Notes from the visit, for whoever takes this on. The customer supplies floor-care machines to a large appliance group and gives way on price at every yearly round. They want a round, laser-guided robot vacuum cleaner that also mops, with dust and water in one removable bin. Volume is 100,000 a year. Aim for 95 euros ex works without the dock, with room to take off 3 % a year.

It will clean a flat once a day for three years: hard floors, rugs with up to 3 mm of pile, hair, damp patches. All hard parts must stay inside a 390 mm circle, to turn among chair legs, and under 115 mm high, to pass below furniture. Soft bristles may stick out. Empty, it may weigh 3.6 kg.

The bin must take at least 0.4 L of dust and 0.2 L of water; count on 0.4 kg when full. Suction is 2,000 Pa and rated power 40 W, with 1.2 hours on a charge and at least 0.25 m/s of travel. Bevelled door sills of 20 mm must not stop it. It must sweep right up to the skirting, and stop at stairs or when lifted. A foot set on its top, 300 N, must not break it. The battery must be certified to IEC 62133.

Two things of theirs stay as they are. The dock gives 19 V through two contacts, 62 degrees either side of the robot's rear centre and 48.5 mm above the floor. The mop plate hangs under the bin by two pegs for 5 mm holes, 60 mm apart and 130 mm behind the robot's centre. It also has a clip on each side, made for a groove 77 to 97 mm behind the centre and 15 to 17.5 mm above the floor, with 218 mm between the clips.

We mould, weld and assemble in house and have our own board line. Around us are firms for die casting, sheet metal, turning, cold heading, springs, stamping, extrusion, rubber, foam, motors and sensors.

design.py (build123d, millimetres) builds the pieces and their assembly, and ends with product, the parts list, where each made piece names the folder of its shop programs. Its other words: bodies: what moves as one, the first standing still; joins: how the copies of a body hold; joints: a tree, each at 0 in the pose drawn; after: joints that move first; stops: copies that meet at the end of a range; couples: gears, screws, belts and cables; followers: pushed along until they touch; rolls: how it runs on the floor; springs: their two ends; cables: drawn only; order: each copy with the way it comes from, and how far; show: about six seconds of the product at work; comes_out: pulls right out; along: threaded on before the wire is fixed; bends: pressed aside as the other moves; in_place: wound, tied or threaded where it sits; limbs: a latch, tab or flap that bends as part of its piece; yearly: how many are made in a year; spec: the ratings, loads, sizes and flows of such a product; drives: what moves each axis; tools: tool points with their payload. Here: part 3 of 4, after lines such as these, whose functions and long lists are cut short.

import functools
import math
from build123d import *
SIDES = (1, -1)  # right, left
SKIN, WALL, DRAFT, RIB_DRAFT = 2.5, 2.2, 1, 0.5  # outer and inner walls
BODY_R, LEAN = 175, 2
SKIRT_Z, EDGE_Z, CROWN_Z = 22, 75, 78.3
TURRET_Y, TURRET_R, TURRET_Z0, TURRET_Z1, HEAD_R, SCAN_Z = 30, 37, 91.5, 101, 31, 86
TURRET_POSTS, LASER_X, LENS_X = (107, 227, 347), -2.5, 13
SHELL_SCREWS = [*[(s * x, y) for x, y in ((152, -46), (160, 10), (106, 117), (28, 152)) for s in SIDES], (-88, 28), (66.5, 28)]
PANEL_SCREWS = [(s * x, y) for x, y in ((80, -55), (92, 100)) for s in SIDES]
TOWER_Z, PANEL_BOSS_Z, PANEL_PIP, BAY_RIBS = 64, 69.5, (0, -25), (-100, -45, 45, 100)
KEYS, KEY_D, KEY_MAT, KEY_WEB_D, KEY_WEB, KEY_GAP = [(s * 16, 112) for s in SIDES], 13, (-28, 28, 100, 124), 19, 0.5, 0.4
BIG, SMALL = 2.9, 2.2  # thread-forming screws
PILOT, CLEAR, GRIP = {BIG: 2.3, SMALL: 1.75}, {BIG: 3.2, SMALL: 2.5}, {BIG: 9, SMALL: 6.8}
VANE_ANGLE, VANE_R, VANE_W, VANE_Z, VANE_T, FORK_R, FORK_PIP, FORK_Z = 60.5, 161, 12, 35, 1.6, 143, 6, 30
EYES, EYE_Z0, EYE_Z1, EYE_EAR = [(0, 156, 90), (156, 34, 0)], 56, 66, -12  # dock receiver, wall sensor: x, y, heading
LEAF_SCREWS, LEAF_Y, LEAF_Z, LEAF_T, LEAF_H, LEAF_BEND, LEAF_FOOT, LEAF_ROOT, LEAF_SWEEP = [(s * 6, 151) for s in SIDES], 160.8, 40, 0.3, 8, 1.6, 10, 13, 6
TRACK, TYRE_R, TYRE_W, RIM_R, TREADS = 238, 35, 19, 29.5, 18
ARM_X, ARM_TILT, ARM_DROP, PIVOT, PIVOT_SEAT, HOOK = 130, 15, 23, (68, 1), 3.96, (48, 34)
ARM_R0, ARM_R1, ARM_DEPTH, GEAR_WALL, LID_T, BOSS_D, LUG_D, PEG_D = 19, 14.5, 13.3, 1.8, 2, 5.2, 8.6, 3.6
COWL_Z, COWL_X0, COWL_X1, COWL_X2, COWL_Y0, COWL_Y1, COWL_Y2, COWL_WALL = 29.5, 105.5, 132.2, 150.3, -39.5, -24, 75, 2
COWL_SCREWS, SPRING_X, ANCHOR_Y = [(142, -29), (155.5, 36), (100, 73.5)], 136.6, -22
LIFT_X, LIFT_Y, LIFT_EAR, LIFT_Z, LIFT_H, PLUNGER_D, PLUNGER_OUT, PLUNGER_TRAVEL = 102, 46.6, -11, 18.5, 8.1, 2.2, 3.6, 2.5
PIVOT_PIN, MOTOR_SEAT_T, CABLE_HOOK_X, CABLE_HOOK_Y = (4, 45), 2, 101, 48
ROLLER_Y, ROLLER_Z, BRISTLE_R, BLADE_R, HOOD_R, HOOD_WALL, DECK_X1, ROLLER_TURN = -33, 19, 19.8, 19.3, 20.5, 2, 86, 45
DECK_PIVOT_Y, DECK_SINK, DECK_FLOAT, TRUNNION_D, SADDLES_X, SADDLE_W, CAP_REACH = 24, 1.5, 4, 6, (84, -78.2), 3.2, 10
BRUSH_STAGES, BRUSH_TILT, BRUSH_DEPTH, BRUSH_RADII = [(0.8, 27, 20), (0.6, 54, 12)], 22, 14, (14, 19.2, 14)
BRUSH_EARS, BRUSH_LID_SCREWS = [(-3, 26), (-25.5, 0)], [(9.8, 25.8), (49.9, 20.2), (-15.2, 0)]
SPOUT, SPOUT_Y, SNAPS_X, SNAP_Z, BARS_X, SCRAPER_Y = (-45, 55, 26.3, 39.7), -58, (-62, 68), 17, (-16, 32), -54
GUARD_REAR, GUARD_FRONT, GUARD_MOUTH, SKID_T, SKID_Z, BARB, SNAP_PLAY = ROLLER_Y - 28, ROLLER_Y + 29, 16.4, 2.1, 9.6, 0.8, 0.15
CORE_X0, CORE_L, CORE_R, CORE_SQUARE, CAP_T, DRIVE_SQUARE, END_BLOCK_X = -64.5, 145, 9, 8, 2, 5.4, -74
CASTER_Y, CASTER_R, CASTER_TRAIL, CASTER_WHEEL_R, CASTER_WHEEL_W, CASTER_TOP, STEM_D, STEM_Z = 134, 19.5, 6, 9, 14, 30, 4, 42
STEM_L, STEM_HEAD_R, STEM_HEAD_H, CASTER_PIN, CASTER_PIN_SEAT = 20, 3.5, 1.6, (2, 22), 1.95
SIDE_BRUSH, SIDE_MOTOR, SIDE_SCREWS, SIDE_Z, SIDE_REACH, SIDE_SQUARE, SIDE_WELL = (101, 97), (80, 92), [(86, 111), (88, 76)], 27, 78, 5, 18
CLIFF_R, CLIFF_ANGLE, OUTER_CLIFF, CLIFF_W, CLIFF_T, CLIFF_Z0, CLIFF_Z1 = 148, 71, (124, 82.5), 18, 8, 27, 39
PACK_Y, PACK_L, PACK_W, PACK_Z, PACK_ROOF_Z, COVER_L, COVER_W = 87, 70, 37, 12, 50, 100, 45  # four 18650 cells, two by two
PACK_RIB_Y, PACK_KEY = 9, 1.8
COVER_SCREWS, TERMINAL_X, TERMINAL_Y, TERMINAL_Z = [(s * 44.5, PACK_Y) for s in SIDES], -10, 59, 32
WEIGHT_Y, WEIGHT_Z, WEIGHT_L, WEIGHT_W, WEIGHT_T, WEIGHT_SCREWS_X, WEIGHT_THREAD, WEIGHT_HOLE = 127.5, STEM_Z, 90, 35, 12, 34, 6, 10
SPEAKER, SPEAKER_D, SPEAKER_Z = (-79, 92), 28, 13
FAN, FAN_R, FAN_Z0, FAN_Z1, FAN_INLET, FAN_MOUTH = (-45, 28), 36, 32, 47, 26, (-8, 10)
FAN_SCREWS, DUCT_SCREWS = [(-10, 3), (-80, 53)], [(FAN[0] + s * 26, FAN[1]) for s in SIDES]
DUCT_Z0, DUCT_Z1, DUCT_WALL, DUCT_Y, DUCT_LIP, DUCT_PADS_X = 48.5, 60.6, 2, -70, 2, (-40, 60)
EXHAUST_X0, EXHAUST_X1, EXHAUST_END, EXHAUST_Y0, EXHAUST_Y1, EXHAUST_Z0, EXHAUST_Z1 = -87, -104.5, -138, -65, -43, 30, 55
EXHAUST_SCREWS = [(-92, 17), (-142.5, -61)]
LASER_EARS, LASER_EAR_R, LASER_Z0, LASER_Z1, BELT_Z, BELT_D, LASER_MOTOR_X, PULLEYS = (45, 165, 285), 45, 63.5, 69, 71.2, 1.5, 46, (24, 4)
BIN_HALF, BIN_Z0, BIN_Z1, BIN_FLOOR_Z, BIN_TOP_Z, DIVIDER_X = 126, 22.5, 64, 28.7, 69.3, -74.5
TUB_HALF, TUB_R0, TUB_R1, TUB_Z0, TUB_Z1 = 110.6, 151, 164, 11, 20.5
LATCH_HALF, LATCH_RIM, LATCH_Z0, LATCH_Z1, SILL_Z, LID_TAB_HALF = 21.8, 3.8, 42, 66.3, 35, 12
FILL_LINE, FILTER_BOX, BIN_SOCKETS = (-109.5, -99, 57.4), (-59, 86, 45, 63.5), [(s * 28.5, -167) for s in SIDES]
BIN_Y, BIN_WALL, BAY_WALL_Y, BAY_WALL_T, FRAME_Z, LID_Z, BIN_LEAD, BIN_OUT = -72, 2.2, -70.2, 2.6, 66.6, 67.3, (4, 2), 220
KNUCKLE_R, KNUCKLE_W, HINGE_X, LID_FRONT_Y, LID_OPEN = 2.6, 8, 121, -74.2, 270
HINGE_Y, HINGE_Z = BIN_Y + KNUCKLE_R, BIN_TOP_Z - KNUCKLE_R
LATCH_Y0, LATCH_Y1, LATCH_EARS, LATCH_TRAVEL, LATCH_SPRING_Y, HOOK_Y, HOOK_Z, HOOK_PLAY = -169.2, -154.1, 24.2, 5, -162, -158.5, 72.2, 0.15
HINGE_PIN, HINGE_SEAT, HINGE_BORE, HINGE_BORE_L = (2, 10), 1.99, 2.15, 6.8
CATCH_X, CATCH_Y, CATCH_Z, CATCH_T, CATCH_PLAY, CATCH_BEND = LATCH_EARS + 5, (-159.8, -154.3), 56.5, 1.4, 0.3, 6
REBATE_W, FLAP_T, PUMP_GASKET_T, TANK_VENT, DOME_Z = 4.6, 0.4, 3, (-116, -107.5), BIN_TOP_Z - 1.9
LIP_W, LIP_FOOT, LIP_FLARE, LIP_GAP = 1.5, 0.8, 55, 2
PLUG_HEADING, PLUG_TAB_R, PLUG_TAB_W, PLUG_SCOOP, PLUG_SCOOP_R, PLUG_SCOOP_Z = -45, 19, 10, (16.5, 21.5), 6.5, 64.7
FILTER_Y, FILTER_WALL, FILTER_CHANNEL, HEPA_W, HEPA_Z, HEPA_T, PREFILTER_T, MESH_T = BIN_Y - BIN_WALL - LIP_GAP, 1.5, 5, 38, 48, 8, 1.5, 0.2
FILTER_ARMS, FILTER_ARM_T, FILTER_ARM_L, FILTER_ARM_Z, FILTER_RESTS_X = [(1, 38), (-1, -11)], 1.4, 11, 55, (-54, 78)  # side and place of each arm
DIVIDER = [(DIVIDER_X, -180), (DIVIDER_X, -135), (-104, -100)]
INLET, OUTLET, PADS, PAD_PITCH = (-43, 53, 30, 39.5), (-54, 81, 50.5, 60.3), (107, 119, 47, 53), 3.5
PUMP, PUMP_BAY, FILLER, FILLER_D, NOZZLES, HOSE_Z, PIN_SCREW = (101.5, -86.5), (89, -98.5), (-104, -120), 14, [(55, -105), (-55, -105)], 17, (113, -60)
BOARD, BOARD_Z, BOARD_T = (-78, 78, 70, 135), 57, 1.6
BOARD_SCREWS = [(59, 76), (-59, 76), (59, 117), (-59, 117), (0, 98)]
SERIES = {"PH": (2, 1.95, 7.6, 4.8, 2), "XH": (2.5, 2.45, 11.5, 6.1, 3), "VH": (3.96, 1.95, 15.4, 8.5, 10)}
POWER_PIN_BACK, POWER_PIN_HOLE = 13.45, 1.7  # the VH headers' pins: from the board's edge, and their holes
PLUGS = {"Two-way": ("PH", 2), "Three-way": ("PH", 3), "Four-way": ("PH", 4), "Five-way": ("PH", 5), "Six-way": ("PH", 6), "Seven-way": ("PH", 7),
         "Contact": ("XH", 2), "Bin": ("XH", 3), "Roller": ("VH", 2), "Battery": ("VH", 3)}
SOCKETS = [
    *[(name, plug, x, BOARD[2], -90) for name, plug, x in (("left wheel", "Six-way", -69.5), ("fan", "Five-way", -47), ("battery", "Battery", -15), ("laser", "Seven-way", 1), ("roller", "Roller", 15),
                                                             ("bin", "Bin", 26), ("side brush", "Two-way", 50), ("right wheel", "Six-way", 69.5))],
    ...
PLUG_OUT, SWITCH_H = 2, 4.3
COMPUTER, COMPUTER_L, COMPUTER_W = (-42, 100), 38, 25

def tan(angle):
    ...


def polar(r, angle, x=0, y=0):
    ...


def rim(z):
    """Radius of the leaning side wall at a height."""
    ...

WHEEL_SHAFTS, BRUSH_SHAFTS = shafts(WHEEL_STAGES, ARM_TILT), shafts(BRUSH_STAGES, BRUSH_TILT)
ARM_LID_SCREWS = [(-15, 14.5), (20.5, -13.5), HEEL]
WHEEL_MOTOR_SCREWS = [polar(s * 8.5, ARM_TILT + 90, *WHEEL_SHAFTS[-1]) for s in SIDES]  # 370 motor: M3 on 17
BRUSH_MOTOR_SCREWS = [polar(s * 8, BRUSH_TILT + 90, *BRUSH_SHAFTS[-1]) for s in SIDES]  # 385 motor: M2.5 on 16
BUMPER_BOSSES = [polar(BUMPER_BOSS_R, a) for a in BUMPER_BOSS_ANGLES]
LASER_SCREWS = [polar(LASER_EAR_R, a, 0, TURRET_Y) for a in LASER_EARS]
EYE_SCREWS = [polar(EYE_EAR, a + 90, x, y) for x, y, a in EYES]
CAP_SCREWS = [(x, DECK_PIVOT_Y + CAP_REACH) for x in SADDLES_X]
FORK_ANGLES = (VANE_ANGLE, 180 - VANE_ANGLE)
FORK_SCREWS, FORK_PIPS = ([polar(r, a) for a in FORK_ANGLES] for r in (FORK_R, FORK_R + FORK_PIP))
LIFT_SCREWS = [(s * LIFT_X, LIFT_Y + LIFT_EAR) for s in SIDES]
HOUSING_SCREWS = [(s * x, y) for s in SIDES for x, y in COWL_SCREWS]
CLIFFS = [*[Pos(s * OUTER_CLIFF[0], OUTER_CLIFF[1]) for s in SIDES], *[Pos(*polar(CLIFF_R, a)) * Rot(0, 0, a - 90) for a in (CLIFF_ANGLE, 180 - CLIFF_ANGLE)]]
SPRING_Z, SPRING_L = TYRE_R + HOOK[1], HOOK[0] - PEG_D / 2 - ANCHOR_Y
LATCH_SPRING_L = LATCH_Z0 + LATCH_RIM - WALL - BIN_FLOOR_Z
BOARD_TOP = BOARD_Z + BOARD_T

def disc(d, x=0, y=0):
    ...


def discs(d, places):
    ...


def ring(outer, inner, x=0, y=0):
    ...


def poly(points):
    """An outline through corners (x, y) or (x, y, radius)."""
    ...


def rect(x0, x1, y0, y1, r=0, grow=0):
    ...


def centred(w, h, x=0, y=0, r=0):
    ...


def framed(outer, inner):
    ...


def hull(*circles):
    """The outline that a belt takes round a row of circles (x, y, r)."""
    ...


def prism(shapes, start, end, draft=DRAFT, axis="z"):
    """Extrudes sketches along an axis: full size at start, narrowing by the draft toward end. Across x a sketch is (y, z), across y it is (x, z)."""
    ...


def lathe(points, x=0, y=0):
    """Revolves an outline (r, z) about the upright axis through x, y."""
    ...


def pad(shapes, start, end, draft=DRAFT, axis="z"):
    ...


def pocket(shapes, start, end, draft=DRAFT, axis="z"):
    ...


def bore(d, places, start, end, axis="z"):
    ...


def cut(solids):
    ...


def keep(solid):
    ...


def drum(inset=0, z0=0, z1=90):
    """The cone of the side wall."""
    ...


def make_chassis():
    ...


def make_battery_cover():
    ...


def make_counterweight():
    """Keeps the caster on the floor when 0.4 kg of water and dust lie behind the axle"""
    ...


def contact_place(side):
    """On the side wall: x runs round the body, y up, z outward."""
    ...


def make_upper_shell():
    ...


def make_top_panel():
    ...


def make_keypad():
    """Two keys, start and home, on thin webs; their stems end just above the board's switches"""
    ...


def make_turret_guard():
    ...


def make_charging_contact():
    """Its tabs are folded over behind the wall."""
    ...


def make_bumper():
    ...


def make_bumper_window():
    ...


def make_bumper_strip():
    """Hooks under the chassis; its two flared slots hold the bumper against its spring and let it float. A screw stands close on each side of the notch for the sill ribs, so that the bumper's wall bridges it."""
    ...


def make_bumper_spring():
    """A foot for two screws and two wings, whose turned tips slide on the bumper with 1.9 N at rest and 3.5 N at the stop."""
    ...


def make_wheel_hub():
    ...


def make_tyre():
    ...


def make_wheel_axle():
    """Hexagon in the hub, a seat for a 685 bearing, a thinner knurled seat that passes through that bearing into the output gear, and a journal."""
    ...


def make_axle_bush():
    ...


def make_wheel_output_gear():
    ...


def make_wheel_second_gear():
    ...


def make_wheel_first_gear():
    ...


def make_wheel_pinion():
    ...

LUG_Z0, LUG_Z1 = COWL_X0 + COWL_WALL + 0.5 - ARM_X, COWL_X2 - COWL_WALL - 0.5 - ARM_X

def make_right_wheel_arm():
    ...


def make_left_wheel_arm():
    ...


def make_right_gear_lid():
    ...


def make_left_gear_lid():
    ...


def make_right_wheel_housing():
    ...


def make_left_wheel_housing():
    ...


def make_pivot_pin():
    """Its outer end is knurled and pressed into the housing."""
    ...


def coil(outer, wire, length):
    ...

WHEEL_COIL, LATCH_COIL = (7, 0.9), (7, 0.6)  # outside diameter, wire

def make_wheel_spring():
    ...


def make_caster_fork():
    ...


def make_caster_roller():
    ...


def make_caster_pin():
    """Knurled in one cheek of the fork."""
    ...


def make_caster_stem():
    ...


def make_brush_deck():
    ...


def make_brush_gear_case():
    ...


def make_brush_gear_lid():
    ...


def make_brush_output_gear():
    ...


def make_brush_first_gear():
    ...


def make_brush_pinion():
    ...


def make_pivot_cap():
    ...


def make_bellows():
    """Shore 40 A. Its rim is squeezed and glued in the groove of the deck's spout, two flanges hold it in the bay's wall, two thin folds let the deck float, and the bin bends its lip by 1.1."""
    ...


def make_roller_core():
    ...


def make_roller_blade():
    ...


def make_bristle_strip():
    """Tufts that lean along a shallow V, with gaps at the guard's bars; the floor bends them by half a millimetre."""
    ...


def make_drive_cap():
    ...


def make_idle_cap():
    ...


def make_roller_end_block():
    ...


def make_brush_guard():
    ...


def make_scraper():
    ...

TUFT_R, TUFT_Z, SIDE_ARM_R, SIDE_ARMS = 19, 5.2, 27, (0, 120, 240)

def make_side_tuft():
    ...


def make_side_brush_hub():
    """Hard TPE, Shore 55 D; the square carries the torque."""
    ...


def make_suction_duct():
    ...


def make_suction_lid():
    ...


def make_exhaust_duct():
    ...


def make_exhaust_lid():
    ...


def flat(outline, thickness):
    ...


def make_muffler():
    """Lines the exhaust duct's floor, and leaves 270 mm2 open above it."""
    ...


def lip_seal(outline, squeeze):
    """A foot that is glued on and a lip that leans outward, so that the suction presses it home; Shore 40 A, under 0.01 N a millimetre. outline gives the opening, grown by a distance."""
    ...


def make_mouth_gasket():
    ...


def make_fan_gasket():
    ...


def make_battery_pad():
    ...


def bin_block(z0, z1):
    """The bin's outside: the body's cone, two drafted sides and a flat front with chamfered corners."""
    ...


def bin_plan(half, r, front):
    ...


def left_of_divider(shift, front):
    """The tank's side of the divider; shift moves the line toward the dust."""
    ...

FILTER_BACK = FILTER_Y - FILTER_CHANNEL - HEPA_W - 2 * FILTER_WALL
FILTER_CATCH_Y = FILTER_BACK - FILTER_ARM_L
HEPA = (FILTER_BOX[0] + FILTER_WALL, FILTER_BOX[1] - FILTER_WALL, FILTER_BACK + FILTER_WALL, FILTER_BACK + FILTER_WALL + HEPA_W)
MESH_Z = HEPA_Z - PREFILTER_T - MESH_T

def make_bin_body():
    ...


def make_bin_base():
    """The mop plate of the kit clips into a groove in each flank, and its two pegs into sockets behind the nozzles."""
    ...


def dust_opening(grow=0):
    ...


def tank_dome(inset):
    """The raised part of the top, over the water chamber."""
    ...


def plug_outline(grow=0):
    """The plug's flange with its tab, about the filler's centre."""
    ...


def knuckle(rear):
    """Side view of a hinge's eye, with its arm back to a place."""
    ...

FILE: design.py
def make_bin_top():
    plug_seat = BIN_TOP_Z - 1.6
    with BuildPart() as part:
        add(bin_block(BIN_Z1, FRAME_Z))
        with BuildPart():
            add(bin_block(FRAME_Z, BIN_TOP_Z))
            keep(prism(left_of_divider(-0.4, DIVIDER[2][1]), FRAME_Z, BIN_TOP_Z, 0))
        pocket(tank_dome(2), BIN_Z1 - 0.1, DOME_Z, 2)
        # The plug's seat, and a scoop that lets a finger under its tab
        near, far = (polar(r, PLUG_HEADING, *FILLER) for r in PLUG_SCOOP)
        pad([disc(FILLER_D + 7.5, *FILLER), hull((*FILLER, PLUG_SCOOP_R + 1), (*near, PLUG_SCOOP_R + 1))], BIN_TOP_Z - 1, plug_seat - 2, 0)
        pad(hull((*near, PLUG_SCOOP_R + 1.7), (*far, PLUG_SCOOP_R + 1.7)), BIN_TOP_Z - 1, PLUG_SCOOP_Z - 1.7)
        pocket(Pos(*FILLER) * plug_outline(0.25), BIN_TOP_Z + 0.1, plug_seat, 0)
        pocket(hull((*near, PLUG_SCOOP_R), (*far, PLUG_SCOOP_R)), BIN_TOP_Z + 0.1, PLUG_SCOOP_Z, 5)
        bore(FILLER_D, [FILLER], BIN_Z1, BIN_TOP_Z)
        bore(2, [TANK_VENT], DOME_Z, BIN_TOP_Z)
        pocket(dust_opening(REBATE_W), FRAME_Z, LID_Z - LIP_GAP, 0)
        pocket([dust_opening(), rect(-LATCH_HALF - 0.5, LATCH_HALF + 0.5, -BODY_R, HOOK_Y + HOOK_PLAY)], BIN_Z1 - 1, FRAME_Z + 1, 0)
        pad(ring(21, 18.3, *PUMP), BIN_Z1 + 0.5, BIN_Z1 - 2, 0)
        pad([rect(s * (CATCH_X - 1.9), s * CATCH_X, *CATCH_Y) for s in SIDES], BIN_Z1, CATCH_Z, RIB_DRAFT)  # the lid's catches hook under these
        with BuildSketch(mode=Mode.PRIVATE) as tongue:
            add(bin_plan(BIN_HALF - 0.6 - BIN_WALL, rim(BIN_Z1) - BIN_WALL - 0.1, PUMP_BAY[1] - 3))
            add([bin_plan(BIN_HALF - 1.8 - BIN_WALL, rim(BIN_Z1) - BIN_WALL - 1.3, 0), left_of_divider(2, 0), centred(2 * LATCH_EARS + 8, 400)], mode=Mode.SUBTRACT)
        pad(tongue.sketch, BIN_Z1, BIN_Z1 - 1.2, 0)
        for s in SIDES:
            pad(knuckle(LID_FRONT_Y - 2), s * HINGE_X, s * (BIN_HALF - 1), 0, "x")
            pocket(rect(s * (HINGE_X - KNUCKLE_W - 0.5), s * HINGE_X, BIN_Y - 0.4, BIN_Y + 1), FRAME_Z + 0.1, BIN_Z1 - 0.1, 0)
            bore(HINGE_SEAT, [(HINGE_Y, HINGE_Z)], s * (HINGE_X - 0.1), s * (BIN_HALF + 1), "x")
    return part.part


def make_bin_lid():
    """It swings right over and lies flat on the bin's front wall, so that a push on it has no lever on the hinges. Two catches with 55 degree ramps hold it shut with about 20 N, against 5 N from its seal."""
    face, barb = CATCH_X + CATCH_PLAY, CATCH_X - BARB
    ramp = [(x, CATCH_Z - (CATCH_X - x) / tan(55)) for x in (face, barb)]
    catch = [(face, LID_Z), *ramp, (barb, CATCH_Z - 0.9), (face + 0.3, CATCH_Z - 4), (face + CATCH_T - 0.2, CATCH_Z - 4), (face + CATCH_T, LID_Z)]
    with BuildPart() as part:
        add(bin_block(LID_Z, BIN_TOP_Z))
        pocket([left_of_divider(0.4, DIVIDER[2][1]), rect(-BODY_R, BODY_R, LID_FRONT_Y, 0), *[rect(s * (HINGE_X - 0.4), s * BODY_R, LID_FRONT_Y - 3, 0) for s in SIDES]], LID_Z - 1, BIN_TOP_Z + 1, 0)
        with BuildPart():  # finger tab
            pad(rect(-LID_TAB_HALF, LID_TAB_HALF, -BODY_R - 2, -BODY_R + 6, 1), LATCH_Z1 - 0.3, BIN_TOP_Z, 0)
            keep(drum(-1))
            cut(drum(2))
        pad([centred(1.4, 10, x, FILTER_BACK + 6) for _, x in FILTER_ARMS], LID_Z, FILTER_BOX[3] + 0.2)  # hold the filter box down
        for s in SIDES:
            pad(poly([(s * x, z) for x, z in catch]), *CATCH_Y, 0, "y")
            pad([disc(2 * KNUCKLE_R, HINGE_Y, HINGE_Z), rect(LID_FRONT_Y - 1, HINGE_Y, LID_Z, BIN_TOP_Z)], s * (HINGE_X - KNUCKLE_W), s * (HINGE_X - 0.4), 0, "x")
            bore(HINGE_BORE, [(HINGE_Y, HINGE_Z)], s * HINGE_X, s * (HINGE_X - HINGE_BORE_L), "x")
        pocket([rect(s * (LATCH_HALF - LATCH_RIM - 0.5), s * (LATCH_HALF + 0.5), LATCH_Y0 - 0.4, HOOK_Y + 0.4) for s in SIDES], LID_Z - 1, BIN_TOP_Z + 1, 0)
    return part.part


def make_hinge_pin():
    """Its outer end is knurled and pressed into the bin's top."""
    return make_pin(*HINGE_PIN)


def lid_mouth(grow):
    """Seen from below the lid, upward."""
    return dust_opening(grow + 0.3).mirror(Plane.XZ)


def make_lid_gasket():
    return lip_seal(lid_mouth, 0.5)


def scoop(inset, top):
    half, low = LATCH_HALF - inset, LATCH_Z0 + inset
    return poly([(-half, top), (-half, low, 9 - inset), (half, low, 9 - inset), (half, top)])


def make_bin_latch():
    """A finger scoop that is pressed down; two hooks on its legs stand behind the shell's rim, which their 18 degree ramps pass with about 5 N."""
    foot, skirt = BIN_FLOOR_Z + LATCH_TRAVEL, LATCH_Y0 + 1.8
    with BuildPart() as part:
        pad(scoop(0, LATCH_Z1), LATCH_Y0, -BODY_R, DRAFT, "y")
        keep(drum())
        half = [(LATCH_EARS - 3, SILL_Z - 0.6), (LATCH_EARS - 3, foot), (LATCH_EARS, foot), (LATCH_EARS, BIN_Z1)]
        pad(poly([*half, *[(-x, z) for x, z in reversed(half)]]), LATCH_Y0, skirt, 0, "y")
        pad(scoop(LATCH_RIM - WALL, BIN_Z1), skirt, LATCH_Y1, RIB_DRAFT, "y")
        hook = [(LATCH_Y0, BIN_Z1 - 3), (HOOK_Y, BIN_Z1 - 3), (HOOK_Y, BIN_TOP_Z - 0.3), (LATCH_Y0 + 1, HOOK_Z), (LATCH_Y0, HOOK_Z)]
        with BuildPart():
            pad(poly(hook), -LATCH_HALF, LATCH_HALF, 0, "x")
            keep(prism(rect(-LATCH_HALF, LATCH_HALF, LATCH_Z0, HOOK_Z + 1), LATCH_Y0, LATCH_Y1, DRAFT, "y"))
        pad([rect(s * 3.8, s * 5.2, LATCH_Z0 - 1.5, LATCH_Z0 + 2.5) for s in SIDES], skirt, LATCH_SPRING_Y + 4, RIB_DRAFT, "y")  # locate the spring
        cut(scoop_room())
    return part.part


def scoop_room():
    return prism(scoop(LATCH_RIM, HOOK_Z + 2), -BODY_R - 1, LATCH_Y1 - 2, RIB_DRAFT, "y")[0]


def make_latch_spring():
    return coil(*LATCH_COIL, LATCH_SPRING_L)


def make_fill_plug():
    """It is peeled out by its tab"""
    r = FILLER_D / 2
    with BuildPart() as part:
        pad(plug_outline(), 0, 1.5, 0)
        add(lathe([(r + 0.15, 0), (r + 0.15, -2.1), (r + 0.35, -2.4), (r - 0.4, -4), (r - 1.6, -4), (r - 1.4, 0)]))
    return part.part


def filter_mouth(grow):
    return rect(*OUTLET, 1 + grow, grow - 0.4)


def filter_channel():
    """Leads the air from above the filter down to the bin's outlet."""
    x0, x1, _, top = OUTLET
    return [*prism(filter_mouth(0), FILTER_Y + 1, FILTER_Y - FILTER_CHANNEL, RIB_DRAFT, "y"), *prism(rect(x0 + 1.5, x1 - 1.5, HEPA_Z + HEPA_T, top - 0.5), FILTER_Y, HEPA[3] - 2, 0, "y")]


def frame_windows():
    y = (HEPA[2] + HEPA[3]) / 2
    return [prism(rect(y - 5, y + 5, MESH_Z - 0.05, HEPA_Z), x + s, x - s * (FILTER_WALL + 0.3), 0, "x")[0] for s, x in zip((-1, 1), FILTER_BOX)]


def make_filter_box():
    """An upturned tray for filter, foam and mesh. It slides forward on to the outlet until its two arms catch on the bin's posts, and is pinched to come out."""
    x0, x1, z0, z1 = FILTER_BOX
    with BuildPart() as part:
        pad(rect(x0, x1, FILTER_BACK, FILTER_Y + 3, 1.5), z0, z1, RIB_DRAFT)
        pocket(rect(x0 - 1, x1 + 1, FILTER_Y, FILTER_Y + 4), z0, z1, 0)
        pocket(rect(*HEPA, 1), z0 - 0.1, HEPA_Z + HEPA_T, RIB_DRAFT)
        pocket(rect(*HEPA, 1, -1.5), HEPA_Z, z1 - FILTER_WALL, RIB_DRAFT)
        pocket(rect(x0 + FILTER_WALL, x1 - FILTER_WALL, HEPA[3] + FILTER_WALL, FILTER_Y - FILTER_WALL), z0 - 0.1, OUTLET[2] - 2)
        cut([*filter_channel(), *frame_windows()])
        arm = [(0, FILTER_BACK + 0.5), (0, FILTER_CATCH_Y + 3), (BARB + 0.2, FILTER_CATCH_Y + 0.5), (BARB + 0.2, FILTER_CATCH_Y), (0, FILTER_CATCH_Y), (0, FILTER_CATCH_Y - 7), (-FILTER_ARM_T, FILTER_CATCH_Y - 7), (-FILTER_ARM_T, FILTER_BACK + 0.5)]
        pad([poly([(x + s * u, y) for u, y in arm]) for s, x in FILTER_ARMS], z0, FILTER_ARM_Z, RIB_DRAFT)
    return part.part


def make_filter_gasket():
    return lip_seal(filter_mouth, 0.5)


def make_mesh_frame():
    """A grille with a rim round the foam; a barb at each end snaps into the filter box"""
    x0, x1, y0, y1 = HEPA
    pitch, y = (x1 - x0 - 4) / 5, (y0 + y1) / 2
    with BuildPart() as part:
        pad(rect(*HEPA, 1, -0.2), FILTER_BOX[2], HEPA_Z, RIB_DRAFT)
        pocket(rect(*HEPA, 0.5, -1.4), HEPA_Z + 0.1, MESH_Z, RIB_DRAFT)
        pocket([rect(x0 + 2.8 + k * pitch, x0 + 1.2 + (k + 1) * pitch, y0 + 2.8, y1 - 2.8, 1) for k in range(5)], FILTER_BOX[2] - 1, HEPA_Z, 0)
        pad([poly([(x - s * 0.5, MESH_Z), (x + s * 0.5, MESH_Z), (x + s * 0.5, MESH_Z + 0.3), (x - s * 0.5, HEPA_Z)]) for s, x in zip((-1, 1), HEPA)], y - 4.5, y + 4.5, 0, "y")
    return part.part


def make_prefilter():
    """Open-cell PU foam, 45 pores an inch"""
    return flat(rect(*HEPA, 0.5, -1.5), PREFILTER_T)


def make_inlet_flap():
    """Glued along its upper edge; about 100 Pa bend it open."""
    return flat(rect(INLET[0] - 2, INLET[1] + 2, INLET[2] - 0.8, INLET[3] + 5, 1), FLAP_T)


def make_pump_gasket():
    """Closed-cell EPDM foam."""
    return flat(ring(22, 15), PUMP_GASKET_T)


# Main board


def make_main_board():
    with BuildPart() as part:
        pad(rect(*BOARD, 1), 0, BOARD_T, 0)
        bore(CLEAR[BIG], BOARD_SCREWS, -1, BOARD_T + 1)
        for _, plug, x, y, _ in SOCKETS:
            series, ways = PLUGS[plug]
            if series == "VH":
                bore(POWER_PIN_HOLE, [(x + SERIES[series][0] * (k - (ways - 1) / 2), y + POWER_PIN_BACK) for k in range(ways)], -1, BOARD_T + 1)
    return part.part


# Bought parts


def make_screw(d, length):
    """Pan head with a cross recess: thread-forming 2.2 and 2.9, or ISO 7045 M2.5 and M3."""
    head, high = {SMALL: (4.2, 1.83), BIG: (5.5, 2.41), 2.5: (5, 2.1), 3: (5.6, 2.4)}[d]
    tip = [(d / 2, 0.8 * d - length), (0.1 * d, -length)] if d in PILOT else [(d / 2, 0.12 * d - length), (0.38 * d, -length)]
    with BuildPart() as part:
        add(lathe([(0, high), (0.32 * head, high), (head / 2, 0.55 * high), (head / 2, 0), (d / 2, 0), *tip, (0, -length)]))
        pocket([centred(0.5 * head, 0.12 * head), centred(0.12 * head, 0.5 * head)], high + 0.1, high / 2, 0)
    return part.part


def make_countersunk_screw():
    """ISO 7050, 2.2 x 6.5."""
    with BuildPart() as part:
        add(lathe([(0, 0), (1.9, 0), (1.9, -0.3), (SMALL / 2, -1.1), (SMALL / 2, -4.7), (0.2, -6.5), (0, -6.5)]))
        pocket([centred(1.9, 0.45), centred(0.45, 1.9)], 0.1, -0.8, 0)
    return part.part


def make_pin(d, length):
    with BuildPart() as part:
        Cylinder(d / 2, length, align=(Align.CENTER, Align.CENTER, Align.MIN))
        chamfer(part.edges().filter_by(GeomType.CIRCLE), d / 10)
    return part.part


def make_bearing(inside, outside, width):
    """Inner and outer ring."""
    split = inside + 0.32 * (outside - inside)
    return flat(ring(split, inside), width), flat(ring(outside, split + 0.1), width)


def make_motor_case(d, length, pilot, shaft, screw, spacing, encoder):
    with BuildPart() as part:
        add(lathe([(0, 1.8), (pilot / 2, 1.8), (pilot / 2, 0), (d / 2, 0, 1), (d / 2, -length, 0.5), (0, -length)]))
        if encoder:  # Hall board and its plug
            pad(disc(8), -length, -length - 1, 0)
            pad(disc(d - 0.4), -length - 1, -length - 2.2, 0)
            pad(rect(-5, 5, 7.6, 10.8), -length - 2.2, -length - 7, 0)
        else:
            pad([centred(2.8, 0.6, 0, s * 9) for s in SIDES], -length, -length - 3, 0)
        bore(shaft + 0.1, [(0, 0)], 3, -length - 3 if encoder else -length + 2)
        bore(0.64 * d, [(0, 0)], -5, 5 - length)
        bore(screw, [(0, s * spacing / 2) for s in SIDES], 0, -4)
    return part.part


def make_motor_rotor(d, length, shaft, front, encoder):
    rear = -length - 5.5 if encoder else 2.1 - length
    with BuildPart() as part:
        pad(disc(shaft), rear, front, 0)
        pad(disc(0.62 * d), -5.1, 5.1 - length, 0)
        if encoder:  # eight-pole magnet
            pad(disc(14), rear, rear + 2.5, 0)
    return part.part


def make_side_gearmotor():
    motor, ears = [(x - SIDE_BRUSH[0], y - SIDE_BRUSH[1]) for x, y in (SIDE_MOTOR,)][0], [(x - SIDE_BRUSH[0], y - SIDE_BRUSH[1]) for x, y in SIDE_SCREWS]
    with BuildPart() as part:
        pad(hull((0, 0, 13), (*motor, 13)), SIDE_Z, SIDE_Z + 11, 0)
        pad([hull((0, 0, 6), (x, y, 3.6)) for x, y in ears], SIDE_Z, SIDE_Z + 2.2, 0)
        add(lathe([(0, SIDE_Z + 11), (12.2, SIDE_Z + 11), (12.2, SIDE_Z + 24, 1), (0, SIDE_Z + 24)], *motor))
        pad(disc(11), SIDE_Z, 14, 0)
        bore(6.1, [(0, 0)], 13, SIDE_Z + 6)
        bore(CLEAR[BIG], ears, SIDE_Z - 1, SIDE_Z + 3)
    return part.part

def make_side_shaft():
    with BuildPart() as part:
        pad(disc(6), 13.2, SIDE_Z + 5.9, 0)
        pad(centred(SIDE_SQUARE, SIDE_SQUARE, r=0.8), 9, 13.2, 0)
        bore(2.5, [(0, 0)], 9, 17)
    return part.part


def make_blower():
    """Volute with its inlet on top, a mouth to the left, two ears, and the motor and driver board below."""
    ears, bosses = ([(x - FAN[0], y - FAN[1]) for x, y in places] for places in (FAN_SCREWS, DUCT_SCREWS))
    mouth = (EXHAUST_X0 - DUCT_WALL - FAN[0], 0, FAN_MOUTH[0] - FAN[1], FAN_MOUTH[1] - FAN[1])
    with BuildPart() as part:
        add(lathe([(0, 18), (21, 18), (23, FAN_Z0), (FAN_R, FAN_Z0, 3), (FAN_R, FAN_Z1, 3), (0, FAN_Z1)]))
        pad(rect(*mouth, grow=-0.1), FAN_Z0, FAN_Z1, 0)
        pad([hull((0, 0, 9), (x, y, 4.5)) for x, y in ears], FAN_Z0, FAN_Z0 + 2.2, 0)
        pad(discs(7, bosses), FAN_Z1 - 1, DUCT_Z0, 0)
        pad(centred(38, 34, r=6), 16.4, 18, 0)
        pad(rect(18, 26, -5, 5), 16.4, 22, 0)
        pocket([disc(2 * FAN_R - 5), rect(mouth[0] - 1, 0, mouth[2] + 2.6, mouth[3] - 1.5)], FAN_Z0 + 2.2, FAN_Z1 - 4, 0)
        bore(FAN_INLET - 2, [(0, 0)], FAN_Z1 - 5, FAN_Z1 + 1)
        bore(3.1, [(0, 0)], 21, FAN_Z0 + 3)
        bore(CLEAR[BIG], ears, FAN_Z0 - 1, FAN_Z0 + 3)
        bore(3, bosses, DUCT_Z0, DUCT_Z0 - 4.8)
    return part.part


def make_impeller():
    with BuildPart() as part:
        pad(disc(3), 21.1, FAN_Z0 + 6, 0)
        pad(disc(60), FAN_Z0 + 2.8, FAN_Z0 + 4, 0)
        pad([Rot(0, 0, 40 * k) * Pos(12, 0) * Rot(0, 0, 50) * rect(0, 20, -0.5, 0.5) for k in range(9)], FAN_Z0 + 4, FAN_Z0 + 10, 0)
    return part.part


def make_laser_base():
    ears = [polar(LASER_EAR_R, a) for a in LASER_EARS]
    with BuildPart() as part:
        pad([disc(72), hull((0, 0, 22), (LASER_MOTOR_X, 0, 14))], LASER_Z0, LASER_Z1, 0)
        pad([hull((0, 0, 9), (x, y, 4.8)) for x, y in ears], LASER_Z1 - 3, LASER_Z1, 0)
        pad(disc(20), LASER_Z1, LASER_Z1 + 6, 0)  # carries the thin bearing and the power coil
        pad(rect(-2, 12, -10, -3), LASER_Z0, LASER_Z0 - 4.8, 0)
        bore(CLEAR[BIG], ears, LASER_Z0, LASER_Z1 + 1)
        bore(6.4, [(LASER_MOTOR_X, 0)], LASER_Z0 - 1, LASER_Z1 + 1)
    return part.part


def make_laser_head():
    low = LASER_Z1 + 0.5
    with BuildPart() as part:
        add(lathe([(10.05, low), (PULLEYS[0] - BELT_D / 2, low), (PULLEYS[0] - BELT_D / 2, low + 4), (HEAD_R, low + 5), (HEAD_R, TURRET_Z1 - 4, 1.5), (0, TURRET_Z1 - 4), (0, LASER_Z1 + 6.1), (10.05, LASER_Z1 + 6.1)]))
        for x, d in ((LASER_X, 3.5), (LENS_X, 7.5)):
            face = 4 - math.sqrt(HEAD_R**2 - x**2)
            pocket(disc(d + 1.5, x, SCAN_Z), -HEAD_R - 1, face, 5, "y")
            pad(disc(d - 1, x, SCAN_Z), face, face - 0.8, 45, "y")
    return part.part


def make_laser_motor():
    with BuildPart() as part:
        add(lathe([(1.05, LASER_Z1), (3.2, LASER_Z1), (3.2, LASER_Z0), (12.2, LASER_Z0, 0.8), (12.2, LASER_Z0 - 12.5, 0.8), (0, LASER_Z0 - 12.5), (0, LASER_Z0 - 10), (1.05, LASER_Z0 - 10)]))
    return part.part


def make_laser_pulley():
    r, z0, z1 = PULLEYS[1] - BELT_D / 2, BELT_Z - BELT_D / 2 - 0.1, BELT_Z + BELT_D / 2 + 0.1
    with BuildPart() as part:
        add(lathe([(0, LASER_Z0 - 9.9), (1, LASER_Z0 - 9.9), (1, z0 - 0.7), (r + 1.2, z0 - 0.7), (r + 1.2, z0), (r, z0), (r, z1), (r + 1.2, z1), (r + 1.2, z1 + 0.7), (0, z1 + 0.7)]))
    return part.part


def make_laser_belt():
    outer, inner = (hull((0, 0, PULLEYS[0] + s * BELT_D / 2), (LASER_MOTOR_X, 0, PULLEYS[1] + s * BELT_D / 2)) for s in SIDES)
    return flat(framed(outer, inner), BELT_D)


def make_battery_pack():
    with BuildPart() as part:
        pad(centred(PACK_W, PACK_W, 0, PACK_W / 2, 9.2), -PACK_L / 2, PACK_L / 2, 0, "x")
        chamfer(part.faces().filter_by(Axis.X).edges(), 1)
        pocket(centred(2 * PACK_KEY, 2.2, PACK_L / 2, PACK_RIB_Y), -1, PACK_W + 1, 0)  # key groove
    return part.part


def make_battery_terminal():
    """Three leaf contacts, drawn pressed in by 0.8 of their 1.5 mm, bear on pads in the pack's side; the origin is its screw."""
    pack = PACK_Y - PACK_W / 2 - TERMINAL_Y
    with BuildPart() as part:
        pad(rect(-3.5, 3.5, -3.5, 5, 1), 0, 1.6, 0)
        pad(rect(-4.4, 4.4, 4.4, pack - 1), 0, 8, 0)
        for x in (-2.8, 0, 2.8):
            pad(poly([(pack - 1, 1), (pack, 4), (pack, 5), (pack - 1, 6.5)]), x - 0.9, x + 0.9, 0, "x")
        bore(CLEAR[SMALL], [(0, 0)], -1, 3)
    return part.part


def make_vent_membrane():
    return flat(disc(8), 0.3)


def make_filter():
    """60 pleats, 7 deep and 35 long, give 300 cm2 of paper. The foam band round its frame is squeezed by 0.4 in the box and is drawn so"""
    x0, x1, y0, y1 = HEPA
    count, top = 60, HEPA_Z + HEPA_T
    pitch = (x1 - x0 - 4) / count
    with BuildPart() as part:
        pad(rect(*HEPA, 1, -0.03), HEPA_Z, top, RIB_DRAFT)
        pleats = [x0 + 2 + (k + 0.5) * pitch for k in range(count)]
        pocket([poly([(x - 0.9, HEPA_Z), (x + 0.9, HEPA_Z), (x, top - 1)]) for x in pleats], y0 + 1.5, y1 - 1.5, 0, "y")
    return part.part


def make_filter_mesh():
    return flat(rect(*HEPA, 0.5, -1.5), MESH_T)


def make_pump():
    """Stands on its flange; the nose reaches into the tank, with the inlet below and two outlets at the side."""
    flange = BIN_FLOOR_Z + 0.7 * PUMP_GASKET_T
    with BuildPart() as part:
        add(lathe([(1.2, TUB_Z0 + 3), (3.5, TUB_Z0 + 3), (3.5, HOSE_Z + 3), (5.5, HOSE_Z + 3), (5.5, flange), (11, flange), (11, flange + 2), (9, flange + 2), (9, BIN_Z1, 0.8), (0, BIN_Z1), (0, HOSE_Z + 4), (1.2, HOSE_Z + 4)]))
        pad([disc(2.6, s * 2, HOSE_Z) for s in SIDES], -1.3, -6.3, 0, "x")
    return part.part


def make_nozzle():
    with BuildPart() as part:
        add(lathe([(0, TUB_Z0), (1.8, TUB_Z0), (1.8, HOSE_Z - 2.5), (2.6, HOSE_Z - 2.5), (2.6, HOSE_Z + 2), (0, HOSE_Z + 2)]))
        pad(disc(2.6, 0, HOSE_Z), 0, 7, 0, "x")
        bore(1.2, [(0, 0)], TUB_Z0 - 1, HOSE_Z + 0.8)
        bore(1, [(0, HOSE_Z)], 0, 8, "x")
    return part.part


def make_contact_pads():
    with BuildPart() as part:
        pad(rect(*PADS, 1), BIN_Y, BIN_Y - 2.2, 0, "y")
        pad(rect(*PADS, 1, 1), BIN_Y - 2.2, BIN_Y - 4, 0, "y")
    return part.part


def make_spring_pins():
    """The pins are drawn pressed in by 1 of their 2 mm."""
    x, y = PIN_SCREW
    with BuildPart() as part:
        pad(rect(*PADS[:2], BAY_WALL_Y, y - 3.5), PADS[2], PADS[3], 0)
        pad(rect(x - 3.5, x + 3.5, y - 4, y + 3.5, 1), PADS[2], PADS[2] + 1.6, 0)
        pad([disc(1.6, x + PAD_PITCH * k, (PADS[2] + PADS[3]) / 2) for k in (-1, 0, 1)], BAY_WALL_Y, BIN_Y, 0, "y")
        bore(CLEAR[SMALL], [PIN_SCREW], PADS[2] - 1, PADS[3])
    return part.part


def make_cliff_sensor():
    with BuildPart() as part:
        pad(centred(CLIFF_W, CLIFF_T, r=0.5), CLIFF_Z0, CLIFF_Z1, 0)
        pad(discs(4.5, [(s * 4, 0) for s in SIDES]), CLIFF_Z0, CLIFF_Z0 - 3, 10)
    return part.part


def make_light_barrier():
    """A slotted opto switch on its carrier, with its slot level; the origin is its screw. The vane breaks its beam after 1.5."""
    mouth, middle = VANE_R - 0.5 - FORK_R, VANE_Z - FORK_Z
    with BuildPart() as part:
        pad(rect(-3.5, mouth, -4, 4, 1), 0, 1.6, 0)
        pad(rect(mouth - 9, mouth, -4, 4, 1), 1.6, 2 * middle, 0)
        pocket(rect(mouth - 5, mouth + 1, -5, 5), middle - 1.6, middle + 1.6, 0)
        bore(CLEAR[SMALL], [(0, 0)], -1, 3)
        bore(2, [(FORK_PIP, 0)], -1, 3)
    return part.part


def make_lift_switch():
    """Stands on the chassis' floor under the wheel motor."""
    with BuildPart() as part:
        pad(rect(-2.9, 2.9, LIFT_EAR - 3, 6.4, 1), 0, 1.6, 0)
        pad(centred(5.8, 12.8, r=1), 1.6, LIFT_H, 0)
        bore(PLUNGER_D + 0.1, [(0, 0)], LIFT_H - 2.2 - PLUNGER_TRAVEL, LIFT_H + 1)
        bore(CLEAR[SMALL], [(0, LIFT_EAR)], -1, 3)
    return part.part


def make_lift_plunger():
    """The motor's can meets it when the arm has dropped 17.5 degrees, and switches it at 20: the wheel has 23 of its 26.5 mm for sills and rugs."""
    with BuildPart() as part:
        pad(disc(PLUNGER_D), LIFT_H - 2, LIFT_H + PLUNGER_OUT, 0)
    return part.part


def make_infrared_sensor():
    with BuildPart() as part:
        pad(centred(7, 16, r=1), EYE_Z0, EYE_Z1, 0)
        pad(rect(-3, 3, EYE_EAR - 3, 0, 1), EYE_Z1 - 1.6, EYE_Z1, 0)
        pad([disc(4.5, s * 3, (EYE_Z0 + EYE_Z1) / 2) for s in SIDES], 3.5, 5.5, 15, "x")
        bore(CLEAR[SMALL], [(0, EYE_EAR)], EYE_Z1 - 3, EYE_Z1 + 1)
    return part.part


def make_speaker():
    with BuildPart() as part:
        add(lathe([(0, 1.5), (SPEAKER_D / 2 - 2, 0), (SPEAKER_D / 2, 0), (SPEAKER_D / 2, 3.5), (8, 4.5), (8, 7), (0, 7)]))
    return part.part


def make_socket(series, ways):
    """JST side-entry header with its plug in, facing +x from the board's edge."""
    pitch, beyond, depth, height, _ = SERIES[series]
    half = pitch * (ways - 1) / 2 + beyond
    with BuildPart() as part:
        pad(rect(-depth, 0, -half, half), 0, height, 0)
        pad(rect(0, PLUG_OUT, 0.5 - half, half - 0.5), 0.4, height - 0.4, 0)
    return part.part


def make_computer():
    """A module with castellated edges; a finned sink lies on its shield."""
    with BuildPart() as part:
        pad(centred(COMPUTER_L, COMPUTER_W), 0, 1, 0)
        pad(centred(COMPUTER_L - 8, COMPUTER_W - 3, 3), 1, 5, 0)
        pad([centred(1.2, COMPUTER_W - 3, 3 + 3.6 * k) for k in range(-4, 5)], 5, 10, 0)
    return part.part


def make_key_switch():
    with BuildPart() as part:
        pad(centred(6, 6), 0, 3.5, 0)
        pad(disc(3.5), 3.5, SWITCH_H, 0)
    return part.part


# Places


def across(side, x, y, z, turn=0):
    """A place whose z points sideways, to the right or left, and whose x is turned up from forward."""
    return Plane((side * x, y, z), x_dir=(0, *polar(1, turn)), z_dir=(side, 0, 0)).location


def in_arm(side, point=(0, 0), out=0, turn=ARM_TILT):
    return across(side, ARM_X + out, point[0], TYRE_R + point[1], turn)


def in_case(point=(0, 0), out=0, turn=BRUSH_TILT):
    return across(1, DECK_X1 + out, ROLLER_Y + point[0], ROLLER_Z + point[1], turn)


def on_roller(out=0, turn=0):
    return across(1, CORE_X0 + out, ROLLER_Y, ROLLER_Z, ROLLER_TURN + turn)


def upright(y):
    """For flat pieces that face the rear."""
    return Pos(0, y, 0) * Rot(90, 0, 0)


def from_below(x, y, z):
    return Pos(x, y, z) * Rot(180, 0, 0)


def socket_places(plug):
    return [Pos(x, y, BOARD_TOP) * Rot(0, 0, a) for _, kind, x, y, a in SOCKETS if kind == plug]


WHEEL_MOTOR_L, BRUSH_MOTOR_L, SIDE_BRUSH_TURN = 30.8, 38, 60
STEM_HEAD_Z = STEM_Z + 0.2

if __name__ == "__main__":
    big_screw, small_screw, sunk_screw = make_screw(BIG, 9.5), make_screw(SMALL, 6.5), make_countersunk_screw()
    hub, tyre, axle, bush, wheel_spring = make_wheel_hub(), make_tyre(), make_wheel_axle(), make_axle_bush(), make_wheel_spring()
    output_gear, second_gear, first_gear, pinion = make_wheel_output_gear(), make_wheel_second_gear(), make_wheel_first_gear(), make_wheel_pinion()
    wheel_motor, wheel_rotor = make_motor_case(24.4, WHEEL_MOTOR_L, 6.4, 2, 3, 17, True), make_motor_rotor(24.4, WHEEL_MOTOR_L, 2, 9, True)
    brush_motor, brush_rotor = make_motor_case(27.7, BRUSH_MOTOR_L, 10, 2.3, 2.5, 16, False), make_motor_rotor(27.7, BRUSH_MOTOR_L, 2.3, 13.5, False)
    axle_bearing, drive_bearing, idle_bearing = make_bearing(5, 11, 5), make_bearing(10, 19, 5), make_bearing(3, 7, 3)
    gear_pin, pivot_pin, hinge_pin, brush_pin = make_pin(2, 16), make_pivot_pin(), make_hinge_pin(), make_pin(3, 16)
    motor_screw, brush_motor_screw, duct_screw = make_screw(3, 5), make_screw(2.5, 5), make_screw(3, 6)
    charging_contact, cap, blade, bristles, tuft = make_charging_contact(), make_pivot_cap(), make_roller_blade(), make_bristle_strip(), make_side_tuft()
    cliff, barrier, eye = make_cliff_sensor(), make_light_barrier(), make_infrared_sensor()
    lift_switch, lift_plunger, key_switch = make_lift_switch(), make_lift_plunger(), make_key_switch()
    nozzle, sockets = make_nozzle(), {plug: make_socket(*size) for plug, size in PLUGS.items()}
    here, turret, fan, caster = Pos(), Pos(0, TURRET_Y), Pos(*FAN), Pos(0, CASTER_Y)
    side_brush = Pos(*SIDE_BRUSH) * Rot(0, 0, SIDE_BRUSH_TURN)
    assembly = Compound(children=[
        here * make_chassis(),  # Chassis-1
        here * make_upper_shell(),  # Upper shell-1
        here * make_top_panel(),  # Top panel-1
        here * make_keypad(),  # Keypad-1
        turret * make_turret_guard(),  # Turret guard-1
        *[contact_place(s) * charging_contact for s in SIDES],  # Charging contact
        *[from_below(x, y, TOWER_Z - WALL) * big_screw for x, y in SHELL_SCREWS],  # Shell screw
        *[from_below(x, y, PANEL_BOSS_Z - WALL) * big_screw for x, y in PANEL_SCREWS],  # Panel screw
        here * make_bumper(),  # Bumper-1
        here * make_bumper_window(),  # Bumper window-1
        here * make_bumper_strip(),  # Bumper strip-1
        *[from_below(x, y, SKIRT_Z) * sunk_screw for x, y in BUMPER_BOSSES],  # Strip screw
        Pos(0, LEAF_Y, LEAF_Z) * make_bumper_spring(),  # Bumper spring-1
        *[Pos(x, y, LEAF_Z + LEAF_T) * small_screw for x, y in LEAF_SCREWS],  # Leaf screw
        *[Rot(0, 0, a) * Pos(FORK_R, 0, FORK_Z) * barrier for a in FORK_ANGLES],  # Bumper switch
        *[Pos(x, y, FORK_Z + 1.6) * small_screw for x, y in FORK_SCREWS],  # Bumper switch screw
        across(1, ARM_X, 0, TYRE_R) * make_right_wheel_arm(),  # Right wheel arm-1
        across(1, -ARM_X, 0, TYRE_R) * make_left_wheel_arm(),  # Left wheel arm-1
        across(1, ARM_X, 0, TYRE_R) * make_right_gear_lid(),  # Right gear lid-1
        across(1, -ARM_X, 0, TYRE_R) * make_left_gear_lid(),  # Left gear lid-1
        here * make_right_wheel_housing(),  # Right wheel housing-1
        here * make_left_wheel_housing(),  # Left wheel housing-1
        *[across(s, TRACK / 2, 0, TYRE_R, ARM_TILT) * hub for s in SIDES],  # Wheel hub
        *[across(s, TRACK / 2, 0, TYRE_R, ARM_TILT) * tyre for s in SIDES],  # Tyre
        *[in_arm(s) * axle for s in SIDES],  # Wheel axle
        *[in_arm(s, out=-5) * axle_bearing[0] for s in SIDES],  # Axle bearing inner ring
        *[in_arm(s, out=-5) * axle_bearing[1] for s in SIDES],  # Axle bearing outer ring
        *[in_arm(s, out=LUG_Z1 - 5.1) * bush for s in SIDES],  # Axle bush
        *[in_arm(s) * output_gear for s in SIDES],  # Wheel output gear
        *[in_arm(s, WHEEL_SHAFTS[1]) * second_gear for s in SIDES],  # Wheel second gear
        *[in_arm(s, WHEEL_SHAFTS[2]) * first_gear for s in SIDES],  # Wheel first gear
        *[in_arm(s, WHEEL_SHAFTS[3]) * pinion for s in SIDES],  # Wheel pinion
        *[in_arm(s, p) * gear_pin for s in SIDES for p in WHEEL_SHAFTS[1:3]],  # Gear pin
        *[in_arm(s, WHEEL_SHAFTS[3], 0, ARM_TILT + 90 - 90 * s) * wheel_motor for s in SIDES],  # Wheel motor
        *[in_arm(s, WHEEL_SHAFTS[3]) * wheel_rotor for s in SIDES],  # Wheel motor rotor
        *[in_arm(s, p, MOTOR_SEAT_T) * motor_screw for s in SIDES for p in WHEEL_MOTOR_SCREWS],  # Wheel motor screw
        *[in_arm(s, p, ARM_DEPTH + LID_T) * small_screw for s in SIDES for p in ARM_LID_SCREWS],  # Gear lid screw
        *[in_arm(s, PIVOT, COWL_X0 - ARM_X - 0.1) * pivot_pin for s in SIDES],  # Pivot pin
        *[Pos(s * SPRING_X, ANCHOR_Y, SPRING_Z) * Rot(-90, 0, 0) * wheel_spring for s in SIDES],  # Wheel spring
        *[Pos(s * LIFT_X, LIFT_Y, LIFT_Z) * lift_switch for s in SIDES],  # Lift switch
        *[Pos(s * LIFT_X, LIFT_Y, LIFT_Z) * lift_plunger for s in SIDES],  # Lift switch plunger
        *[Pos(x, y, LIFT_Z + 1.6) * small_screw for x, y in LIFT_SCREWS],  # Lift switch screw
        *[from_below(x, y, COWL_Z - WALL) * big_screw for x, y in HOUSING_SCREWS],  # Housing screw
        caster * make_caster_fork(),  # Caster fork-1
        Pos(0, CASTER_Y, STEM_HEAD_Z) * make_caster_stem(),  # Caster stem-1
        across(1, 0, CASTER_Y - CASTER_TRAIL, CASTER_WHEEL_R) * make_caster_roller(),  # Caster roller-1
        across(1, -CASTER_PIN[1] / 2, CASTER_Y - CASTER_TRAIL, CASTER_WHEEL_R) * make_caster_pin(),  # Caster pin-1
        Pos(0, WEIGHT_Y, WEIGHT_Z) * make_counterweight(),  # Counterweight-1
        *[from_below(s * WEIGHT_SCREWS_X, WEIGHT_Y, WEIGHT_Z - WALL) * duct_screw for s in SIDES],  # Weight screw
        here * make_brush_deck(),  # Brush deck-1
        in_case(turn=0) * make_brush_gear_case(),  # Brush gear case-1
        in_case(turn=0) * make_brush_gear_lid(),  # Brush gear lid-1
        in_case() * make_brush_output_gear(),  # Brush output gear-1
        in_case(BRUSH_SHAFTS[1]) * make_brush_first_gear(),  # Brush first gear-1
        in_case(BRUSH_SHAFTS[2]) * make_brush_pinion(),  # Brush pinion-1
        in_case(BRUSH_SHAFTS[1], 0.5) * brush_pin,  # Brush gear pin-1
        in_case(out=-1) * drive_bearing[0],  # Drive bearing inner ring-1
        in_case(out=-1) * drive_bearing[1],  # Drive bearing outer ring-1
        in_case(BRUSH_SHAFTS[2]) * brush_motor,  # Brush motor-1
        in_case(BRUSH_SHAFTS[2]) * brush_rotor,  # Brush motor rotor-1
        *[in_case(p, LID_T) * brush_motor_screw for p in BRUSH_MOTOR_SCREWS],  # Brush motor screw
        *[in_case(p, BRUSH_DEPTH + LID_T) * small_screw for p in BRUSH_LID_SCREWS],  # Brush lid screw
        *[in_case(p, LID_T) * small_screw for p in BRUSH_EARS],  # Gear case screw
        *[Pos(x, DECK_PIVOT_Y, ROLLER_Z) * cap for x in SADDLES_X],  # Pivot cap
        *[Pos(x, y, ROLLER_Z + LID_T) * small_screw for x, y in CAP_SCREWS],  # Cap screw
        here * make_bellows(),  # Bellows-1
        on_roller() * make_roller_core(),  # Roller core-1
        *[on_roller(0, a) * blade for a in (0, 180)],  # Roller blade
        *[on_roller(0, a) * bristles for a in (90, 270)],  # Bristle strip
        on_roller(CORE_L) * Rot(180, 0, 0) * make_drive_cap(),  # Drive cap-1
        on_roller() * make_idle_cap(),  # Idle cap-1
        on_roller(END_BLOCK_X + 1 - CORE_X0) * brush_pin,  # Roller pin-1
        across(1, END_BLOCK_X, ROLLER_Y, ROLLER_Z) * make_roller_end_block(),  # Roller end block-1
        on_roller(END_BLOCK_X + 2.5 - CORE_X0) * idle_bearing[0],  # Idle bearing inner ring-1
        on_roller(END_BLOCK_X + 2.5 - CORE_X0) * idle_bearing[1],  # Idle bearing outer ring-1
        here * make_brush_guard(),  # Brush guard-1
        Pos(0, SCRAPER_Y, 0) * make_scraper(),  # Scraper-1
        Pos(*SIDE_BRUSH) * make_side_gearmotor(),  # Side gearmotor-1
        side_brush * make_side_shaft(),  # Side gearmotor shaft-1
        *[Pos(x, y, SIDE_Z + 2.2) * big_screw for x, y in SIDE_SCREWS],  # Side drive screw
        side_brush * make_side_brush_hub(),  # Side brush hub-1
        *[side_brush * Rot(0, 0, a) * tuft for a in SIDE_ARMS],  # Side tuft
        from_below(*SIDE_BRUSH, 7) * make_screw(2.5, 8),  # Side brush screw-1
        fan * make_blower(),  # Blower-1
        fan * make_impeller(),  # Impeller-1
        *[Pos(x, y, FAN_Z0 + 2.2) * big_screw for x, y in FAN_SCREWS],  # Fan screw
        Pos(*FAN, FAN_Z1) * make_fan_gasket(),  # Fan gasket-1
        here * make_suction_duct(),  # Suction duct-1
        here * make_suction_lid(),  # Suction duct lid-1
        upright(DUCT_Y) * make_mouth_gasket(),  # Mouth gasket-1
        *[Pos(x, y, DUCT_Z0 + DUCT_WALL) * duct_screw for x, y in DUCT_SCREWS],  # Duct screw
        here * make_exhaust_duct(),  # Exhaust duct-1
        here * make_exhaust_lid(),  # Exhaust duct lid-1
        Pos(0, 0, EXHAUST_Z0 + DUCT_WALL) * make_muffler(),  # Muffler-1
        *[Pos(x, y, EXHAUST_Z0 + DUCT_WALL) * small_screw for x, y in EXHAUST_SCREWS],  # Exhaust screw
        turret * make_laser_base(),  # Laser base-1
        turret * make_laser_head(),  # Laser head-1
        Pos(LASER_MOTOR_X, TURRET_Y) * make_laser_motor(),  # Laser motor-1
        Pos(LASER_MOTOR_X, TURRET_Y) * make_laser_pulley(),  # Laser pulley-1
        Pos(0, TURRET_Y, BELT_Z - BELT_D / 2) * make_laser_belt(),  # Laser belt-1
        *[from_below(x, y, LASER_Z1 - 3) * big_screw for x, y in LASER_SCREWS],  # Laser screw
        Pos(0, PACK_Y, PACK_Z) * make_battery_pack(),  # Battery pack-1
        Pos(TERMINAL_X, TERMINAL_Y, TERMINAL_Z) * make_battery_terminal(),  # Battery terminal-1
        Pos(TERMINAL_X, TERMINAL_Y, TERMINAL_Z + 1.6) * small_screw,  # Terminal screw-1
        Pos(0, PACK_Y, PACK_ROOF_Z - 1.5) * make_battery_pad(),  # Battery pad-1
        Pos(0, PACK_Y, PACK_Z) * make_battery_cover(),  # Battery cover-1
        *[from_below(x, y, PACK_Z - LID_T) * small_screw for x, y in COVER_SCREWS],  # Cover screw
        Pos(0, 0, BOARD_Z) * make_main_board(),  # Main board-1
        *[Pos(x, y, BOARD_TOP) * big_screw for x, y in BOARD_SCREWS[:4]],  # Board screw
        Pos(*BOARD_SCREWS[4], BOARD_TOP) * small_screw,  # Board middle screw-1
        *[place * sockets["Two-way"] for place in socket_places("Two-way")],  # Two-way socket
        *[place * sockets["Three-way"] for place in socket_places("Three-way")],  # Three-way socket
        *[place * sockets["Four-way"] for place in socket_places("Four-way")],  # Four-way socket
        *[place * sockets["Five-way"] for place in socket_places("Five-way")],  # Five-way socket
        *[place * sockets["Six-way"] for place in socket_places("Six-way")],  # Six-way socket
        *[place * sockets["Seven-way"] for place in socket_places("Seven-way")],  # Seven-way socket
        *[place * sockets["Contact"] for place in socket_places("Contact")],  # Contact socket
        *[place * sockets["Bin"] for place in socket_places("Bin")],  # Bin socket
        *[place * sockets["Roller"] for place in socket_places("Roller")],  # Roller socket
        *[place * sockets["Battery"] for place in socket_places("Battery")],  # Battery socket
        *[Pos(x, y, BOARD_TOP) * key_switch for x, y in KEYS],  # Key switch
        Pos(*COMPUTER, BOARD_TOP) * make_computer(),  # Navigation computer-1
        *[place * cliff for place in CLIFFS],  # Cliff sensor
        *[Pos(x, y) * Rot(0, 0, a) * eye for x, y, a in EYES],  # Infrared sensor
        *[from_below(x, y, EYE_Z1 - 1.6) * small_screw for x, y in EYE_SCREWS],  # Sensor screw
        Pos(*SPEAKER, SPEAKER_Z) * make_speaker(),  # Speaker-1
        here * make_spring_pins(),  # Spring pins-1
        Pos(*PIN_SCREW, PADS[2] + 1.6) * small_screw,  # Spring pin screw-1
        here * make_bin_body(),  # Bin body-1
        here * make_bin_base(),  # Bin base-1
        here * make_bin_top(),  # Bin top-1
        here * make_bin_lid(),  # Bin lid-1
        *[across(s, BIN_HALF - 1 - HINGE_PIN[1], HINGE_Y, HINGE_Z) * hinge_pin for s in SIDES],  # Hinge pin
        from_below(0, 0, LID_Z) * make_lid_gasket(),  # Lid gasket-1
        here * make_bin_latch(),  # Bin latch-1
        Pos(0, LATCH_SPRING_Y, BIN_FLOOR_Z) * make_latch_spring(),  # Latch spring-1
        Pos(*FILLER, BIN_TOP_Z - 1.6) * make_fill_plug(),  # Fill plug-1
        from_below(*TANK_VENT, DOME_Z) * make_vent_membrane(),  # Vent membrane-1
        upright(BIN_Y - 2.25) * make_inlet_flap(),  # Inlet flap-1
        here * make_filter_box(),  # Filter box-1
        Pos(FILTER_BOX[0] + FILTER_BOX[1], 0, 0) * upright(FILTER_Y) * Rot(0, 180, 0) * make_filter_gasket(),  # Filter gasket-1
        here * make_filter(),  # Filter-1
        Pos(0, 0, MESH_Z + MESH_T) * make_prefilter(),  # Prefilter-1
        Pos(0, 0, MESH_Z) * make_filter_mesh(),  # Filter mesh-1
        here * make_mesh_frame(),  # Mesh frame-1
        Pos(*PUMP) * make_pump(),  # Pump-1
        Pos(*PUMP, BIN_FLOOR_Z) * make_pump_gasket(),  # Pump gasket-1
        *[Pos(x, y) * nozzle for x, y in NOZZLES],  # Nozzle
        here * make_contact_pads(),  # Contact pads-1
    ])


# Product

GREY, BLACK, GLOSS, SMOKED, WHITE = "#4c4b50 plastic", "#232326 plastic", "#121216 plastic", "#55565e clear", "#ecebe4 plastic"
UP, DOWN, FORWARD, BACK, RIGHT, LEFT = [0, 0, 1], [0, 0, -1], [0, 1, 0], [0, -1, 0], [1, 0, 0], [-1, 0, 0]
POWER, SIGNAL = ("#c0281e", "#18181a"), ("#e0b020", "#e8e8e0")  # colours of the cores
HANDS = [("right", 1, 1), ("left", -1, 2)]  # name, side, number of the copy


def made(name, material, finish, **more):
    return {name: {"folder": name.lower().replace(" ", "_"), "material": material, "finish": finish, **more}}


def bought(what, finish, grams, material=None, **more):
    return {"bought": what, "finish": finish, "grams": grams, **({"material": material} if material else {}), **more}
